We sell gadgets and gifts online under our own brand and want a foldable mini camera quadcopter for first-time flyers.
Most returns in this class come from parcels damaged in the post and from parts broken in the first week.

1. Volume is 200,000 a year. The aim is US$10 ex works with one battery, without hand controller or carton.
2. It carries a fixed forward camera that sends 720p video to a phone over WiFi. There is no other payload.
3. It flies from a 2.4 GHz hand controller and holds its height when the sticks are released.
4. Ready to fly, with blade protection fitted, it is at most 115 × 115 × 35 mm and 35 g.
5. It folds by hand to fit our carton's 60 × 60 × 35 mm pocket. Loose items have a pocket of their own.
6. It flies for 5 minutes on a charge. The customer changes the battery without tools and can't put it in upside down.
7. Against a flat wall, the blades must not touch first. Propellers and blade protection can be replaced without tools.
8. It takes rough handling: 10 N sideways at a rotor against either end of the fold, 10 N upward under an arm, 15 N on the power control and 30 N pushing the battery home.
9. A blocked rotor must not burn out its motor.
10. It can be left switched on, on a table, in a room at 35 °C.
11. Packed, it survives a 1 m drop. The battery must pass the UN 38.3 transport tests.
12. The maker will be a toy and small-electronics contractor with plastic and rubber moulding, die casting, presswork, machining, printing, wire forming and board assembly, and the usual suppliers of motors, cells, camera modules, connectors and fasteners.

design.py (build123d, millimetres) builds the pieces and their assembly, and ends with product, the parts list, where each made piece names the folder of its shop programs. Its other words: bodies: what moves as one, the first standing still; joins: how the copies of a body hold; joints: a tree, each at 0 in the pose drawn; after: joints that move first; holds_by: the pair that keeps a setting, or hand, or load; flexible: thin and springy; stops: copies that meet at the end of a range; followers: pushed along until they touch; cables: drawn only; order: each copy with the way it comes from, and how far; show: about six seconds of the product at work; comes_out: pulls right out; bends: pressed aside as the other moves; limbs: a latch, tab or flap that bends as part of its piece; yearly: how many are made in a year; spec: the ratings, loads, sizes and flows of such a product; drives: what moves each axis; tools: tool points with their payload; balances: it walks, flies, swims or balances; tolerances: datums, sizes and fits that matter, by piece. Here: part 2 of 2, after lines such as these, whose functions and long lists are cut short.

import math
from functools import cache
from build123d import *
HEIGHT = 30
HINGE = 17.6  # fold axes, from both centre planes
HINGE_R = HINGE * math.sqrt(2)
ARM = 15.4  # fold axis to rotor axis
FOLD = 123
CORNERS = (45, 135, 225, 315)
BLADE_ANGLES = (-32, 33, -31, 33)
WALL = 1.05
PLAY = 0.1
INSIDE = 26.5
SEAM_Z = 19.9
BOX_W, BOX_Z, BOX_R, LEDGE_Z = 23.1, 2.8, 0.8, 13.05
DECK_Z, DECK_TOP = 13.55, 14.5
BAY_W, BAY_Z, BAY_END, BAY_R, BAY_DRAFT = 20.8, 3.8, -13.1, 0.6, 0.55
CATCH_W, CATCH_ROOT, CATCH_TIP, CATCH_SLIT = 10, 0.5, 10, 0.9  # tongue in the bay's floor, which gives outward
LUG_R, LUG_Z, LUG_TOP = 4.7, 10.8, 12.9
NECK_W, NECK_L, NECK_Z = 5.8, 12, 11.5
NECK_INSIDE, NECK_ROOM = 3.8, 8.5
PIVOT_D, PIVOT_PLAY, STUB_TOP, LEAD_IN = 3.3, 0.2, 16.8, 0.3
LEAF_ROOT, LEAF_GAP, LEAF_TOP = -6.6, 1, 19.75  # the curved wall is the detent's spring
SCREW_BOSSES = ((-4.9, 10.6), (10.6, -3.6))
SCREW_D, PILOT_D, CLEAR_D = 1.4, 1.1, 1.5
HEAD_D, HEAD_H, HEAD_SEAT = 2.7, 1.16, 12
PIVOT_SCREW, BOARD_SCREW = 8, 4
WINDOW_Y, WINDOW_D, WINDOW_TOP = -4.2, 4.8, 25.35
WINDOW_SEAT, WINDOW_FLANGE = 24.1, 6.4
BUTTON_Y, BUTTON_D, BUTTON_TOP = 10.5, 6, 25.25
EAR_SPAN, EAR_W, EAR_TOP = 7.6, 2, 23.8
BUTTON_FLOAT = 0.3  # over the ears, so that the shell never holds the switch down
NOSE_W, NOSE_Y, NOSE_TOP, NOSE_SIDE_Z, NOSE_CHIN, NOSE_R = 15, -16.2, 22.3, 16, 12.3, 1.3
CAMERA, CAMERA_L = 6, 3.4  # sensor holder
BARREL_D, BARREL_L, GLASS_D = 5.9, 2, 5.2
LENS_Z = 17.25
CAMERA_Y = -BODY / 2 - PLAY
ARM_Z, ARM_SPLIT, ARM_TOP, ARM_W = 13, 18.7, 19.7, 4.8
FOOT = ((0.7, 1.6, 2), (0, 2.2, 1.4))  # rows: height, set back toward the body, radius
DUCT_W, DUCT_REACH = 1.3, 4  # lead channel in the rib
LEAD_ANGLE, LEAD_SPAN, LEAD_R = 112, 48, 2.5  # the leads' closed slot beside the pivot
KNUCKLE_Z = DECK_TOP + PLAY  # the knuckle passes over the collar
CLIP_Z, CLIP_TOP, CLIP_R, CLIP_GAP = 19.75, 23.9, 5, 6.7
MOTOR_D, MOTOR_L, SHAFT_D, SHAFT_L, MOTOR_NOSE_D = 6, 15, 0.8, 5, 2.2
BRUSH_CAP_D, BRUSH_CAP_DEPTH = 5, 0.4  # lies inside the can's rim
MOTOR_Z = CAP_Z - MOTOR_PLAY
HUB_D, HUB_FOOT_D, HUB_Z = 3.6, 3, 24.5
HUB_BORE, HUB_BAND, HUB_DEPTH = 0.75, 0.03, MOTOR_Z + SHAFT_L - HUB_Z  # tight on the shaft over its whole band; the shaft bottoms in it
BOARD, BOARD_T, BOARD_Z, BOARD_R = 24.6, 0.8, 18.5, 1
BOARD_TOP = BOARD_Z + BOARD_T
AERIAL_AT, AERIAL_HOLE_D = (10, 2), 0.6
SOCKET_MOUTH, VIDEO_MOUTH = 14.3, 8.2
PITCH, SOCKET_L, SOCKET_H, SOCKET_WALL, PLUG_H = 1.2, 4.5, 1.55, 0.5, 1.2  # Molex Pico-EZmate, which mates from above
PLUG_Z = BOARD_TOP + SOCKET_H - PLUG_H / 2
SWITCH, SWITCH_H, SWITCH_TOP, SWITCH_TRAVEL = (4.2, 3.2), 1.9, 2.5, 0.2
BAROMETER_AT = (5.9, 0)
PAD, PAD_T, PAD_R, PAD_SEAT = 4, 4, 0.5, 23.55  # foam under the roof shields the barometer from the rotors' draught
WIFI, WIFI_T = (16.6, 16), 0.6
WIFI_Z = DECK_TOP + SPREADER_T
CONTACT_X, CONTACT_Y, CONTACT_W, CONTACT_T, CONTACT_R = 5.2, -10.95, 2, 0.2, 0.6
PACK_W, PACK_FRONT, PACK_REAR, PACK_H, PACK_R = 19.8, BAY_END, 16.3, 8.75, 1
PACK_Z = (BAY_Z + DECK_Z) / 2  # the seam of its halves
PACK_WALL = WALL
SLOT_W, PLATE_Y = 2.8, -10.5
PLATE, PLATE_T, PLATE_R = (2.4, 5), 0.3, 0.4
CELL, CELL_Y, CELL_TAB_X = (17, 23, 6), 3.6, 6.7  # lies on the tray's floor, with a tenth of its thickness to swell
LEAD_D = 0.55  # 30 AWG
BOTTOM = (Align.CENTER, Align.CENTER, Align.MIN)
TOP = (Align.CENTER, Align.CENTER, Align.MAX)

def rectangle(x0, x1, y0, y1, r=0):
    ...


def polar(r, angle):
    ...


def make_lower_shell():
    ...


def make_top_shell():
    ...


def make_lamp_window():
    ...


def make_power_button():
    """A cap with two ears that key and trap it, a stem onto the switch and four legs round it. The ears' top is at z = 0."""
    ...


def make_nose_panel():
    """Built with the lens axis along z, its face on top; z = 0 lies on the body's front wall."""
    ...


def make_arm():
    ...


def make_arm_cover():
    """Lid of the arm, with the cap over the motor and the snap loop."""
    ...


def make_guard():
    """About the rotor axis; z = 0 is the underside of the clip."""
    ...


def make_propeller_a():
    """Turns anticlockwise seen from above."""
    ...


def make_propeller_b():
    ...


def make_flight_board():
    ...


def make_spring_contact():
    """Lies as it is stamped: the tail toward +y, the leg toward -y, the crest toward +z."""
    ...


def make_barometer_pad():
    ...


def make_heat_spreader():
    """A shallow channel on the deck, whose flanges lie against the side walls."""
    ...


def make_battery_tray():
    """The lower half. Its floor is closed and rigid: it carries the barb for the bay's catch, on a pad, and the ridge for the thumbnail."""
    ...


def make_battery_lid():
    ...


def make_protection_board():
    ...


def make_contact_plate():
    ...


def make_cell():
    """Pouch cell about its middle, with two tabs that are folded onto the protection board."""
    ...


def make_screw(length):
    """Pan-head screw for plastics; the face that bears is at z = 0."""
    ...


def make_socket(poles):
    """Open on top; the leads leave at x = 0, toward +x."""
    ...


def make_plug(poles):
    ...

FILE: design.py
@cache
def make_switch_body():
    with BuildPart() as body:
        Box(*SWITCH, SWITCH_H, align=BOTTOM)
        with Locations((0, 0, SWITCH_H)):
            Hole(1.03, 0.8 + SWITCH_TRAVEL)
        with GridLocations(SWITCH[0], 2.15, 2, 2):
            Box(0.5, 0.5, 0.3, align=BOTTOM)
    return body.part


@cache
def make_switch_stem():
    with BuildPart() as stem:
        with Locations((0, 0, SWITCH_H - 0.8)):
            Cylinder(1, SWITCH_TOP - SWITCH_H + 0.8, align=BOTTOM)
    return stem.part


@cache
def make_wifi_board():
    """Video processor with its radio, flash, crystal, regulator and the socket for the camera's flat cable."""
    with BuildPart() as board:
        extrude(rectangle(-WIFI[0] / 2, WIFI[0] / 2, -WIFI[1] / 2, WIFI[1] / 2, 1), amount=WIFI_T)
        for x, y, size in ((0, 0.5, (6, 6, 0.85)), (5.8, 1, (3, 4, 0.6)), (0.5, 5.8, (3.2, 2.5, 0.7)), (-5, 5.5, (2.9, 1.6, 0.9)), (0, -5.6, (9, 3, 0.9))):
            with Locations((x, y, WIFI_T)):
                Box(*size, align=BOTTOM)
    return board.part


@cache
def make_motor_can():
    with BuildPart() as can:
        Cylinder(MOTOR_D / 2, MOTOR_L, align=TOP)
        fillet(can.edges().group_by(Axis.Z)[-1], 0.4)
        Cylinder(MOTOR_NOSE_D / 2, 0.5, align=BOTTOM)
        with Locations((0, 0, -MOTOR_L)):
            Cylinder(BRUSH_CAP_D / 2, BRUSH_CAP_DEPTH, align=BOTTOM, mode=Mode.SUBTRACT)
        with PolarLocations(MOTOR_D * 0.3, 3, 90):
            Hole(0.35, 0.6)
        with Locations((0, 0, 0.5)):
            Hole(SHAFT_D / 2 + 0.03, MOTOR_L - 1.5)
    return can.part


@cache
def make_motor_shaft():
    with BuildPart() as shaft:
        with Locations((0, 0, SHAFT_L)):
            Cylinder(SHAFT_D / 2, SHAFT_L + MOTOR_L - 3, align=TOP)
        chamfer(shaft.edges().group_by(Axis.Z)[-1], 0.1)
    return shaft.part


@cache
def make_camera_head():
    """Lens axis along z; the barrel stands on z = 0."""
    with BuildPart() as head:
        Box(CAMERA, CAMERA, CAMERA_L, align=TOP)
        Cylinder(BARREL_D / 2, BARREL_L, align=BOTTOM)
        chamfer(head.edges().group_by(Axis.Z)[-1], 0.15)
        with Locations((0, 0, BARREL_L)):
            Hole(GLASS_D / 2, 0.8)
    return head.part


@cache
def make_camera_lens():
    with BuildPart() as lens:
        with BuildSketch(Plane.XZ):
            with BuildLine():
                Polyline((0, BARREL_L + 0.1), (0, BARREL_L - 0.8), (GLASS_D / 2, BARREL_L - 0.8), (GLASS_D / 2, BARREL_L - 0.45))
                RadiusArc((GLASS_D / 2, BARREL_L - 0.45), (0, BARREL_L + 0.1), -6)
            make_face()
        revolve(axis=Axis.Z)
    return lens.part


# ---------------------------------------------------------------- assembly

def at_hinge(k):
    return Rot(0, 0, CORNERS[k]) * Pos(HINGE_R, 0, 0)


def at_rotor(k, z):
    return at_hinge(k) * Pos(ARM, 0, z)


def at_blade(k):
    return at_rotor(k, HUB_Z) * Rot(0, 0, BLADE_ANGLES[k] - CORNERS[k])


def at_socket(k):
    return Rot(0, 0, CORNERS[k]) * Pos(SOCKET_MOUTH, 0, BOARD_TOP)


def spot(place, *xyz):
    return [round(v, 3) for v in (place * Pos(*xyz)).position]


def heading(place, *xyz):
    return [round(v, 3) for v in ((place * Pos(*xyz)).position - place.position).normalized()]


def motor_lead(k, side):
    """Under the motor, up the rib, along the arm, round the pivot and through the upper lug to the plug."""
    arm, hinge, seat = f"arm {k + 1}", at_hinge(k), MOTOR_Z - MOTOR_L
    y, duct, ring, z = side * 0.29, ARM - DUCT_REACH + LEAD_D, (PIVOT_D / 2 + LEAD_R) / 2, KNUCKLE_Z + WALL + 0.75 + side * 0.35
    plug, turn, leave = SOCKET_MOUTH - HINGE_R, 40, LEAD_ANGLE - side * 9
    way = (
        (arm, (ARM + 0.2, 2 * y, seat + BRUSH_CAP_DEPTH), (0, 0, -1)),
        (arm, (ARM + 0.2, 2 * y, seat - 0.7), (0, 0, -1)),
        (arm, (ARM - 1.65, y, seat - 2.55), (-1, 0, 0)),
        (arm, (duct, y, seat - 0.7), (0, 0, 1)),
        (arm, (duct, y, z - 2), (0, 0, 1)),
        (arm, (duct - 2, y, z), (-1, 0, 0)),
        (arm, (5, 0.3, z), (-1, 0, 0)),
        (arm, (*tuple(polar(ring, turn))[:2], z + 0.7), (*tuple(polar(1, turn + 90))[:2], 0.5)),
        (arm, (*tuple(polar(ring, leave))[:2], (ARM_SPLIT + ARM_TOP) / 2), (*tuple(polar(1, leave + 90))[:2], 1.5)),
        ("body", (-3.6, 0.3 - y, SEAM_Z + 0.9), (-1, -0.2, 0)),
        ("body", (plug + 1.5, -side * PITCH / 2, PLUG_Z), (-1, 0, 0)),
        ("body", (plug, -side * PITCH / 2, PLUG_Z), (-1, 0, 0)),
    )
    colours = ("red", "blue") if k in CLOCKWISE else ("white", "black")
    return {"d": LEAD_D, "finish": colours[side > 0] + " plastic", "through": [[body, spot(hinge, *p), heading(hinge, *d)] for body, p, d in way]}


def video_lead(y, colour):
    """From the plug, in a slack bow round the board's edge, to the pads of the WiFi board."""
    pad, bow = WIFI_Z + WIFI_T + 0.2, -BOARD / 2 - 0.2
    r = (PLUG_Z - pad - PLAY) / 2
    way = (((-VIDEO_MOUTH, y, PLUG_Z), (-1, 0, 0)), ((bow + r, y, PLUG_Z), (-1, 0, 0)), ((bow, y, PLUG_Z - r), DOWN),
           ((bow + r, y, pad + PLAY), (1, 0, 0)), ((1 - WIFI[0] / 2, y, pad), (1, 0, 0)))
    return {"d": LEAD_D, "finish": colour + " plastic", "through": [["body", list(p), list(d)] for p, d in way]}


def camera_cable():
    """The flat cable, given by its thickness, lies in an S between the camera and the WiFi board's socket."""
    back, top, pitch = CAMERA_Y + CAMERA_L, LENS_Z + 0.5, 1.3
    rear, front = -WIFI[1] / 2 - 0.6, back + 1.1
    way = (((back, top), AFT), ((rear, top), AFT), ((rear + pitch / 2, top - pitch / 2), DOWN), ((rear, top - pitch), AHEAD), ((front, top - pitch), AHEAD),
           ((front - pitch / 2, top - 1.5 * pitch), DOWN), ((front, top - 2 * pitch), AFT), ((-7.1, WIFI_Z + WIFI_T + 0.45), AFT))
    return {"d": 0.2, "finish": "amber plastic", "through": [["body", [0, *p], d] for p, d in way]}


def aerials():
    """Two quarter waves of wire: the receiver's under the roof, the WiFi board's along the tail, clear of the heat spreader."""
    high, low, pad, tail = BOARD_TOP + 3.4, DECK_TOP + 2.2, WIFI_Z + WIFI_T + 0.2, INSIDE / 2 - 0.6
    ways = ((((*AERIAL_AT, BOARD_TOP), UP), ((7, 3.5, high), (-1, 0.4, 0)), ((0, 5, high), (-1, 0, 0)), ((-6, 0, high), AHEAD), ((-4, -8, high), (0.5, -1, 0))),
            (((7.4, 6, pad), (0.3, 1, 0)), ((8.6, 10, low), AFT), ((6, tail, low), (-1, 0, 0)), ((-7, tail, low), (-1, 0, 0)), ((-10.5, 9, low), AHEAD)))
    return [{"d": LEAD_D, "finish": "black plastic", "through": [["body", list(p), list(d)] for p, d in way]} for way in ways]


def leaf_limb(k):
    """The free end of the detent's leaf with its bump, above the lug's floor; it turns about the leaf's root"""
    quarter = Rot(0, 0, CORNERS[k] - CORNERS[0])
    corners = [spot(quarter, HINGE + x, HINGE + y, z) for x, y, z in ((PIVOT_D / 2 + PLAY, -LUG_R, KNUCKLE_Z), (LUG_R + PLAY, PIVOT_D / 2, SEAM_Z))]
    return {"name": f"detent {k + 1}", "of": "Lower shell-1", "box": [list(map(min, *corners)), list(map(max, *corners))],
            "at": spot(at_hinge(k), LEAF_ROOT, -(NECK_INSIDE + NECK_W) / 4, STUB_TOP), "axis": DOWN, "range": [0, 6]}


def arm_steps(n, hand):
    motor = f"{(n + 1) // 2}"
    return [{"put": [f"Arm-{n}"]}, {"put": [f"Motor {hand} can-{motor}", f"Motor {hand} shaft-{motor}"], "from": UP, "travel": 14}, {"put": [f"Arm cover-{n}"], "from": UP, "travel": 14}]


AT_NOSE = Pos(0, CAMERA_Y, LENS_Z) * Rot(90, 0, 0)
AT_VIDEO = Rot(0, 0, 180) * Pos(VIDEO_MOUTH, 0, BOARD_TOP)
AT_PACK = Pos(0, 0, PACK_Z)
UPRIGHT = Rot(0, 0, 180) * Rot(90, 0, 0)  # a flat piece stands up, its top face toward the tail
FOUR, ANTICLOCKWISE, CLOCKWISE, BOTH = range(4), (0, 2), (1, 3), (-1, 1)
UP, DOWN, AFT, AHEAD = [0, 0, 1], [0, 0, -1], [0, 1, 0], [0, -1, 0]
HANDS = "ABAB"

if __name__ == "__main__":
    assembly = Compound(children=[
        Location() * make_lower_shell(),  # Lower shell-1
        Location() * make_top_shell(),  # Top shell-1
        AT_NOSE * make_nose_panel(),  # Nose panel-1
        AT_NOSE * make_camera_head(),  # Camera head-1
        AT_NOSE * make_camera_lens(),  # Camera lens-1
        Pos(0, WINDOW_Y, WINDOW_SEAT) * make_lamp_window(),  # Lamp window-1
        Pos(0, BUTTON_Y, EAR_TOP) * make_power_button(),  # Power button-1
        *[at_hinge(k) * make_arm() for k in FOUR],  # Arm
        *[at_hinge(k) * Pos(0, 0, ARM_SPLIT) * make_arm_cover() for k in FOUR],  # Arm cover
        *[at_rotor(k, CLIP_Z) * make_guard() for k in FOUR],  # Guard
        *[at_rotor(k, MOTOR_Z) * make_motor_can() for k in ANTICLOCKWISE],  # Motor A can
        *[at_rotor(k, MOTOR_Z) * make_motor_shaft() for k in ANTICLOCKWISE],  # Motor A shaft
        *[at_rotor(k, MOTOR_Z) * make_motor_can() for k in CLOCKWISE],  # Motor B can
        *[at_rotor(k, MOTOR_Z) * make_motor_shaft() for k in CLOCKWISE],  # Motor B shaft
        *[at_blade(k) * make_propeller_a() for k in ANTICLOCKWISE],  # Propeller A
        *[at_blade(k) * make_propeller_b() for k in CLOCKWISE],  # Propeller B
        *[at_hinge(k) * Pos(0, 0, HEAD_SEAT) * Rot(180, 0, 0) * make_screw(PIVOT_SCREW) for k in FOUR],  # Pivot screw
        Pos(0, 0, BOARD_Z) * make_flight_board(),  # Flight board-1
        *[Pos(*at, BOARD_TOP) * make_screw(BOARD_SCREW) for at in SCREW_BOSSES],  # Board screw
        *[at_socket(k) * make_socket(2) for k in FOUR],  # Motor socket
        *[at_socket(k) * make_plug(2) for k in FOUR],  # Motor plug
        AT_VIDEO * make_socket(4),  # Video socket-1
        AT_VIDEO * make_plug(4),  # Video plug-1
        Pos(0, BUTTON_Y, BOARD_TOP) * make_switch_body(),  # Switch body-1
        Pos(0, BUTTON_Y, BOARD_TOP) * make_switch_stem(),  # Switch stem-1
        Pos(*BAROMETER_AT, PAD_SEAT - PAD_T) * make_barometer_pad(),  # Barometer pad-1
        *[Pos(side * CONTACT_X, CONTACT_Y - CONTACT_T / 2, BOARD_Z) * UPRIGHT * make_spring_contact() for side in BOTH],  # Spring contact
        Pos(0, 0, DECK_TOP) * make_heat_spreader(),  # Heat spreader-1
        Pos(0, 0, WIFI_Z) * make_wifi_board(),  # WiFi board-1
        AT_PACK * make_battery_tray(),  # Battery tray-1
        AT_PACK * make_battery_lid(),  # Battery lid-1
        AT_PACK * Pos(0, CELL_Y, PACK_WALL + (CELL[2] - PACK_H) / 2) * make_cell(),  # Cell-1
        AT_PACK * Pos(0, PLATE_Y + PLATE_T, 0) * UPRIGHT * make_protection_board(),  # Protection board-1
        *[AT_PACK * Pos(side * CONTACT_X, PLATE_Y, 0) * UPRIGHT * make_contact_plate() for side in BOTH],  # Contact plate
    ])

BLACK = "#343436 plastic"
MOTORS = {"A": "coreless motor 6 x 15, shaft 0.8, 3.7 V, 0.9 A, 50000 rpm, anticlockwise", "B": "coreless motor 6 x 15, shaft 0.8, 3.7 V, 0.9 A, 50000 rpm, clockwise"}
CAMERA_UNIT = "camera module 720p, 6 x 6, with lens and flat cable"
SWITCH_UNIT = "tactile switch 4.2 x 3.2 x 2.5, surface mount, 1.6 N"
ROTOR = [(f"Motor {HANDS[k]} can-{k // 2 + 1}", f"Motor {HANDS[k]} shaft-{k // 2 + 1}", f"Propeller {HANDS[k]}-{k // 2 + 1}") for k in FOUR]
STOWED = [(CORNERS[k] - BLADE_ANGLES[k] + 20 + 90) % 180 - 90 for k in FOUR]  # blades laid along the body's sides
ASIDE = [(CORNERS[k] - BLADE_ANGLES[k] + 45) % 180 - 90 for k in FOUR]  # blades turned out of the way of the arm before
GUARD_CLEAR, GUARD_OFF = 28, 69  # clear of the arms when all fold together, and when one folds alone

product = {
    "name": "Folding mini camera quadcopter",
    "yearly": 200000,
    "pieces": {
        **{name: {"folder": name.lower().replace(" ", "_"), "material": "ABS", "finish": BLACK}
           for name in ("Lower shell", "Top shell", "Nose panel", "Power button", "Arm", "Arm cover", "Battery tray", "Battery lid")},
        "Lamp window": {"folder": "lamp_window", "material": "PC", "finish": "#3c3c40 plastic"},  # smoked, and lets the lamp through
        "Guard": {"folder": "guard", "material": "PP", "finish": BLACK, "flexible": True},
        "Propeller A": {"folder": "propeller_a", "material": "PP", "finish": "#454548 plastic"},
        "Propeller B": {"folder": "propeller_b", "material": "PP", "finish": "#454548 plastic"},
        "Flight board": {"folder": "flight_board", "material": "FR4", "finish": "green"},
        "Protection board": {"folder": "protection_board", "material": "FR4", "finish": "green"},
        "Spring contact": {"folder": "spring_contact", "material": "phosphor bronze", "finish": "gold", "flexible": True},  # drawn unbent, into its plate
        "Contact plate": {"folder": "contact_plate", "material": "brass C260", "finish": "nickel"},
        "Barometer pad": {"folder": "barometer_pad", "material": "foam", "finish": "black foam"},
        "Heat spreader": {"folder": "heat_spreader", "material": "aluminium 5052-H32", "finish": "aluminium"},
        **{f"Motor {hand} can": {"bought": name, "material": "steel, nickel plated", "finish": "nickel", "grams": 1.6} for hand, name in MOTORS.items()},
        **{f"Motor {hand} shaft": {"bought": name, "material": "stainless steel", "finish": "steel", "grams": 0.09} for hand, name in MOTORS.items()},
        "Camera head": {"bought": CAMERA_UNIT, "material": "plastic", "finish": "black plastic", "grams": 0.4},
        "Camera lens": {"bought": CAMERA_UNIT, "material": "glass", "finish": "#3d3f6e plastic", "grams": 0.03},
        "WiFi board": {"bought": "WiFi video module 2.4 GHz 720p, 3.7 V 1 W, with wire aerial and lead", "material": "circuit board", "finish": "#1c3f6b plastic", "grams": 0.9},
        "Cell": {"bought": "lithium polymer pouch cell 601723, 3.7 V, 180 mAh, 25 C, 50 C in bursts, tabs", "material": "foil pouch, lithium polymer", "finish": "silver foil", "grams": 4.9},
        "Motor socket": {"bought": "Molex Pico-EZmate socket 78171-0002, 2 poles, 2.5 A", "material": "LCP", "finish": "black plastic", "grams": 0.04},
        "Motor plug": {"bought": "Molex Pico-EZmate plug 78172-0002, 2 poles, 2.5 A", "material": "LCP", "finish": "black plastic", "grams": 0.03},
        "Video socket": {"bought": "Molex Pico-EZmate socket 78171-0004, 4 poles, 1.5 A", "material": "LCP", "finish": "black plastic", "grams": 0.07},
        "Video plug": {"bought": "Molex Pico-EZmate plug 78172-0004, 4 poles, 1.5 A", "material": "LCP", "finish": "black plastic", "grams": 0.05},
        "Switch body": {"bought": SWITCH_UNIT, "material": "plastic", "finish": "steel", "grams": 0.05},
        "Switch stem": {"bought": SWITCH_UNIT, "material": "plastic", "finish": "black plastic", "grams": 0.01},
        "Pivot screw": {"bought": f"TAPPING {SCREW_D}x{PIVOT_SCREW}"},
        "Board screw": {"bought": f"TAPPING {SCREW_D}x{BOARD_SCREW}"},
    },
    "bodies": {
        "body": ["Lower shell-1"],
        **{f"arm {k + 1}": [f"Arm-{k + 1}", f"Arm cover-{k + 1}", ROTOR[k][0]] for k in FOUR},
        **{f"propeller {k + 1}": list(ROTOR[k][1:]) for k in FOUR},
        **{f"guard {k + 1}": [f"Guard-{k + 1}"] for k in FOUR},
        "button": ["Power button-1"],
        "switch stem": ["Switch stem-1"],
        "battery": ["Battery tray-1", "Battery lid-1", "Cell-1", "Protection board-1", "Contact plate-1", "Contact plate-2"],
    },
    "joins": [
        ["Lamp window-1", "Top shell-1", "glue"],
        ["Camera head-1", "Nose panel-1", "glue"],
        # Films of insulating thermal tape
        ["Heat spreader-1", "Lower shell-1", "glue"],
        ["WiFi board-1", "Heat spreader-1", "glue"],
        ["Barometer pad-1", "Top shell-1", "glue"],
        *[[copy, "Flight board-1", "solder"] for copy in ("Video socket-1", "Switch body-1", "Spring contact-1", "Spring contact-2", *(f"Motor socket-{k + 1}" for k in FOUR))],
        # The plugs hold by friction and come out by hand
        ["Video plug-1", "Video socket-1", "press"],
        *[[f"Motor plug-{k + 1}", f"Motor socket-{k + 1}", "press"] for k in FOUR],
        *[[ROTOR[k][0], f"Arm-{k + 1}", "press"] for k in FOUR],
        *[[f"Arm cover-{k + 1}", f"Arm-{k + 1}", "snap"] for k in FOUR],
        *[[ROTOR[k][2], ROTOR[k][1], "press"] for k in FOUR],
        ["Battery lid-1", "Battery tray-1", "weld"],  # ultrasonic, on a ridge that melts away and isn't drawn
        ["Cell-1", "Battery tray-1", "glue"],  # a film of double-sided tape
        *[[copy, "Protection board-1", "solder"] for copy in ("Cell-1", "Contact plate-1", "Contact plate-2")],
    ],
    "joints": [
        *[{"name": f"fold {k + 1}", "type": "hinge", "on": "body", "moves": f"arm {k + 1}", "at": spot(at_hinge(k), 0, 0, ARM_SPLIT), "axis": UP, "range": [0, FOLD],
           "after": {f"clip {k + 1}": GUARD_OFF, f"rotor {k + 1}": STOWED[k], f"rotor {(k + 1) % 4 + 1}": ASIDE[(k + 1) % 4]}, "holds_by": ["Lower shell-1", f"Arm-{k + 1}"]} for k in FOUR],
        *[{"name": f"rotor {k + 1}", "type": "hinge", "on": f"arm {k + 1}", "moves": f"propeller {k + 1}", "at": spot(at_rotor(k, MOTOR_Z), 0, 0, 0), "axis": UP} for k in FOUR],
        *[{"name": f"clip {k + 1}", "type": "slide", "on": f"arm {k + 1}", "moves": f"guard {k + 1}", "at": spot(at_rotor(k, CLIP_Z), 0, 0, 0), "axis": heading(at_hinge(k), 1, 0, 0),
           "range": [0, GUARD_OFF], "comes_out": True, "holds_by": [f"Guard-{k + 1}", f"Arm cover-{k + 1}"]} for k in FOUR],
        {"name": "power", "type": "slide", "on": "body", "moves": "switch stem", "at": [0, BUTTON_Y, BOARD_TOP + SWITCH_TOP], "axis": DOWN, "range": [0, SWITCH_TRAVEL],
         "holds_by": ["Switch body-1", "Switch stem-1"]},
        {"name": "button float", "type": "slide", "on": "switch stem", "moves": "button", "at": [0, BUTTON_Y, BUTTON_TOP], "axis": UP, "range": [0, BUTTON_FLOAT]},
        {"name": "battery slide", "type": "slide", "on": "body", "moves": "battery", "at": [0, 0, PACK_Z], "axis": AFT, "range": [0, 30], "comes_out": True, "holds_by": ["Battery tray-1", "Lower shell-1"]},
    ],
    "stops": [
        *[{"joint": f"fold {k + 1}", "at": end, "between": [f"Arm-{k + 1}", "Lower shell-1"]} for k in FOUR for end in (0, FOLD)],
        {"joint": "button float", "at": 0, "between": ["Power button-1", "Switch stem-1"]},
        {"joint": "button float", "at": BUTTON_FLOAT, "between": ["Power button-1", "Top shell-1"]},
        {"joint": "power", "at": SWITCH_TRAVEL, "between": ["Switch stem-1", "Switch body-1"]},
        {"joint": "battery slide", "at": 0, "between": ["Battery tray-1", "Lower shell-1"]},
    ],
    "limbs": [
        *[leaf_limb(k) for k in FOUR],
        {"name": "battery catch", "of": "Lower shell-1", "box": [[-CATCH_W / 2 - 0.3, CATCH_ROOT + 0.3, BOX_Z - PLAY], [CATCH_W / 2 + 0.3, CATCH_TIP + 0.3, BAY_Z + 0.3]],
         "at": [0, CATCH_ROOT, (BOX_Z + BAY_Z) / 2], "axis": [-1, 0, 0], "range": [0, 6.5]},
    ],
    "followers": [  # both springs are drawn free, into what they press on
        *[{"joint": f"detent {k + 1}", "between": [f"detent {k + 1}", f"Arm-{k + 1}"], "toward": -1} for k in FOUR],
        {"joint": "battery catch", "between": ["battery catch", "Battery tray-1"], "toward": -1},
    ],
    "bends": [[f"Guard-{k + 1}", f"Arm cover-{k + 1}"] for k in FOUR],
    "tolerances": {f"Propeller {hand}": {"features": [{"at": [0, 0, HUB_DEPTH / 2], "size": [-HUB_BAND, HUB_BAND]}]} for hand in MOTORS},
    # Hovering takes 22,400 rpm and 0.35 mN m; full throttle gives about 47 g of thrust.
    # The peak is the torque of a blocked motor, at 2.2 A.
    "drives": [{"joint": f"rotor {k + 1}", "by": list(ROTOR[k][:2]), "rated": 0.00055, "peak": 0.0015, "speed": 30000 * 6, "brake": False} for k in FOUR],
    "tools": [{"on": "Camera head-1", "at": [0, NOSE_Y, LENS_Z], "payload_kg": 0}],
    "balances": True,
    # Rails
    #   VBAT   3.7 V, 4 A at full throttle: cell (4.5 A, 9 A in bursts), protection board (trips at 7 A, 4.3 V and 2.4 V), contact plates, spring contacts,
    #          flight board. The shunt R12 measures its return, and the controller stops all motors within 0.1 s when the current passes 4.5 A,
    #          or lies 0.6 A over what the four duties ask: a blocked rotor.
    #   VSW    3.7 V, 0.35 A: VBAT through Q5, which the power button turns on and the controller holds; feeds the WiFi board and the regulator.
    #          On the ground the controller lets go after five idle minutes, or when the barometer's thermometer reads 60 C.
    #          In flight it never lets go for heat: at 75 C it lands first.
    #   +3V0   3.0 V, 40 mA: regulator U5; feeds controller, inertial sensor, barometer and receiver, whose wire aerial is soldered into J8.
    # Loads
    #   Motors 1 to 4: 0.9 A each from VBAT (2.2 A blocked), switched by Q1 to Q4 (5.7 A) on TIM1_CH1, TIM2_CH2, TIM3_CH1 and TIM1_CH2,
    #   through sockets J1 to J4 (2.5 A) and a pair of 30 AWG leads in each arm.
    #   WiFi board: VSW, ground and the serial link through J5 and four leads; the camera hangs on its flat cable.
    #   Inertial sensor and barometer: on the flight board, on I2C. There are no brakes, encoders or fans.
    #   Stop: the radio's stop command or the power button ends the PWM, and resistors hold the four gates low.
    "cables": [
        *[motor_lead(k, side) for k in FOUR for side in BOTH],
        *[video_lead((n - 1.5) * PITCH, colour) for n, colour in enumerate(("red", "black", "yellow", "white"))],
        *aerials(),
        camera_cable(),
    ],
    "order": [
        {"put": ["Lower shell-1"]},
        {"put": ["Heat spreader-1"], "from": UP, "travel": 8},
        {"group": "nose", "steps": [{"put": ["Nose panel-1"]}, {"put": ["Camera head-1", "Camera lens-1"], "from": AFT, "travel": 6}]},
        {"put": ["@nose", "WiFi board-1"], "from": UP, "travel": 10},  # their flat cable is plugged on the bench
        {"group": "electronics", "steps": [
            {"put": ["Flight board-1"]},
            {"put": ["Video socket-1", *(f"Motor socket-{k + 1}" for k in FOUR)], "from": UP, "travel": 5},
            {"put": ["Switch body-1", "Switch stem-1"], "from": UP, "travel": 5},
            {"put": ["Spring contact-1", "Spring contact-2"], "from": DOWN, "travel": 5}]},
        {"put": ["@electronics"], "from": UP, "travel": 18},
        {"put": ["Board screw-1", "Board screw-2"], "from": UP, "travel": 8},
        {"put": ["Video plug-1"], "from": UP, "travel": 2},
        *[step for k in FOUR for step in (
            {"group": f"arm {k + 1}", "steps": arm_steps(k + 1, HANDS[k])},
            {"put": [f"@arm {k + 1}"], "from": UP, "travel": 24},
            {"put": [f"Motor plug-{k + 1}"], "from": UP, "travel": 2})],
        {"put": ["Power button-1"], "from": UP, "travel": 8},
        {"group": "top", "steps": [{"put": ["Top shell-1"]}, {"put": ["Lamp window-1", "Barometer pad-1"], "from": DOWN, "travel": 12}]},
        {"put": ["@top"], "from": UP, "travel": 18},
        {"put": [f"Pivot screw-{k + 1}" for k in FOUR], "from": DOWN, "travel": 18},
        *[{"put": [f"Guard-{k + 1}"], "from": heading(at_hinge(k), 1, 0, 0), "travel": 12} for k in FOUR],
        {"put": [ROTOR[k][2] for k in FOUR], "from": UP, "travel": 8},
        {"group": "pack", "steps": [
            {"put": ["Battery tray-1"]},
            {"group": "cell", "steps": [
                {"put": ["Protection board-1"]},
                {"put": ["Contact plate-1", "Contact plate-2"], "from": AHEAD, "travel": 4},
                {"put": ["Cell-1"], "from": AFT, "travel": 4}]},
            {"put": ["@cell"], "from": UP, "travel": 8},
            {"put": ["Battery lid-1"], "from": UP, "travel": 8}]},
        {"put": ["@pack"], "from": AFT, "travel": 65},
    ],
    "show": [
        {"move": {"power": SWITCH_TRAVEL}, "seconds": 0.3},
        {"move": {"power": 0}, "seconds": 0.2},
        {"move": {f"rotor {k + 1}": (1800 if k in ANTICLOCKWISE else -1800) + STOWED[k] for k in FOUR}, "seconds": 2.6, "steady": True},
        {"move": {f"clip {k + 1}": GUARD_CLEAR for k in FOUR}, "seconds": 0.5},
        {"move": {f"fold {k + 1}": FOLD for k in FOUR}, "seconds": 1.2},
        {"move": {f"fold {k + 1}": 0 for k in FOUR}, "seconds": 1.2},
        {"move": {f"clip {k + 1}": 0 for k in FOUR}, "seconds": 0.5},
    ],
    "spec": {
        "size": [None, None, HEIGHT], "volts": 3.7, "watts": 7, "run_hours": 0.085,
        "grams": 30,
        "loads": [  # a firm finger on an arm against its stops, under a foot and on the button; a thumb on the battery
            {"joint": "fold 1", "newtons": 10},
            {"on": "Arm-1", "newtons": 10, "way": UP, "at": spot(at_rotor(0, 0), -FOOT[1][1], 0, 0)},
            {"on": "Power button-1", "newtons": 15, "way": DOWN, "at": [0, BUTTON_Y, BUTTON_TOP]},
            {"on": "Battery tray-1", "newtons": 30, "way": AHEAD, "at": [0, PACK_REAR, PACK_Z - 1]}],
    },
}
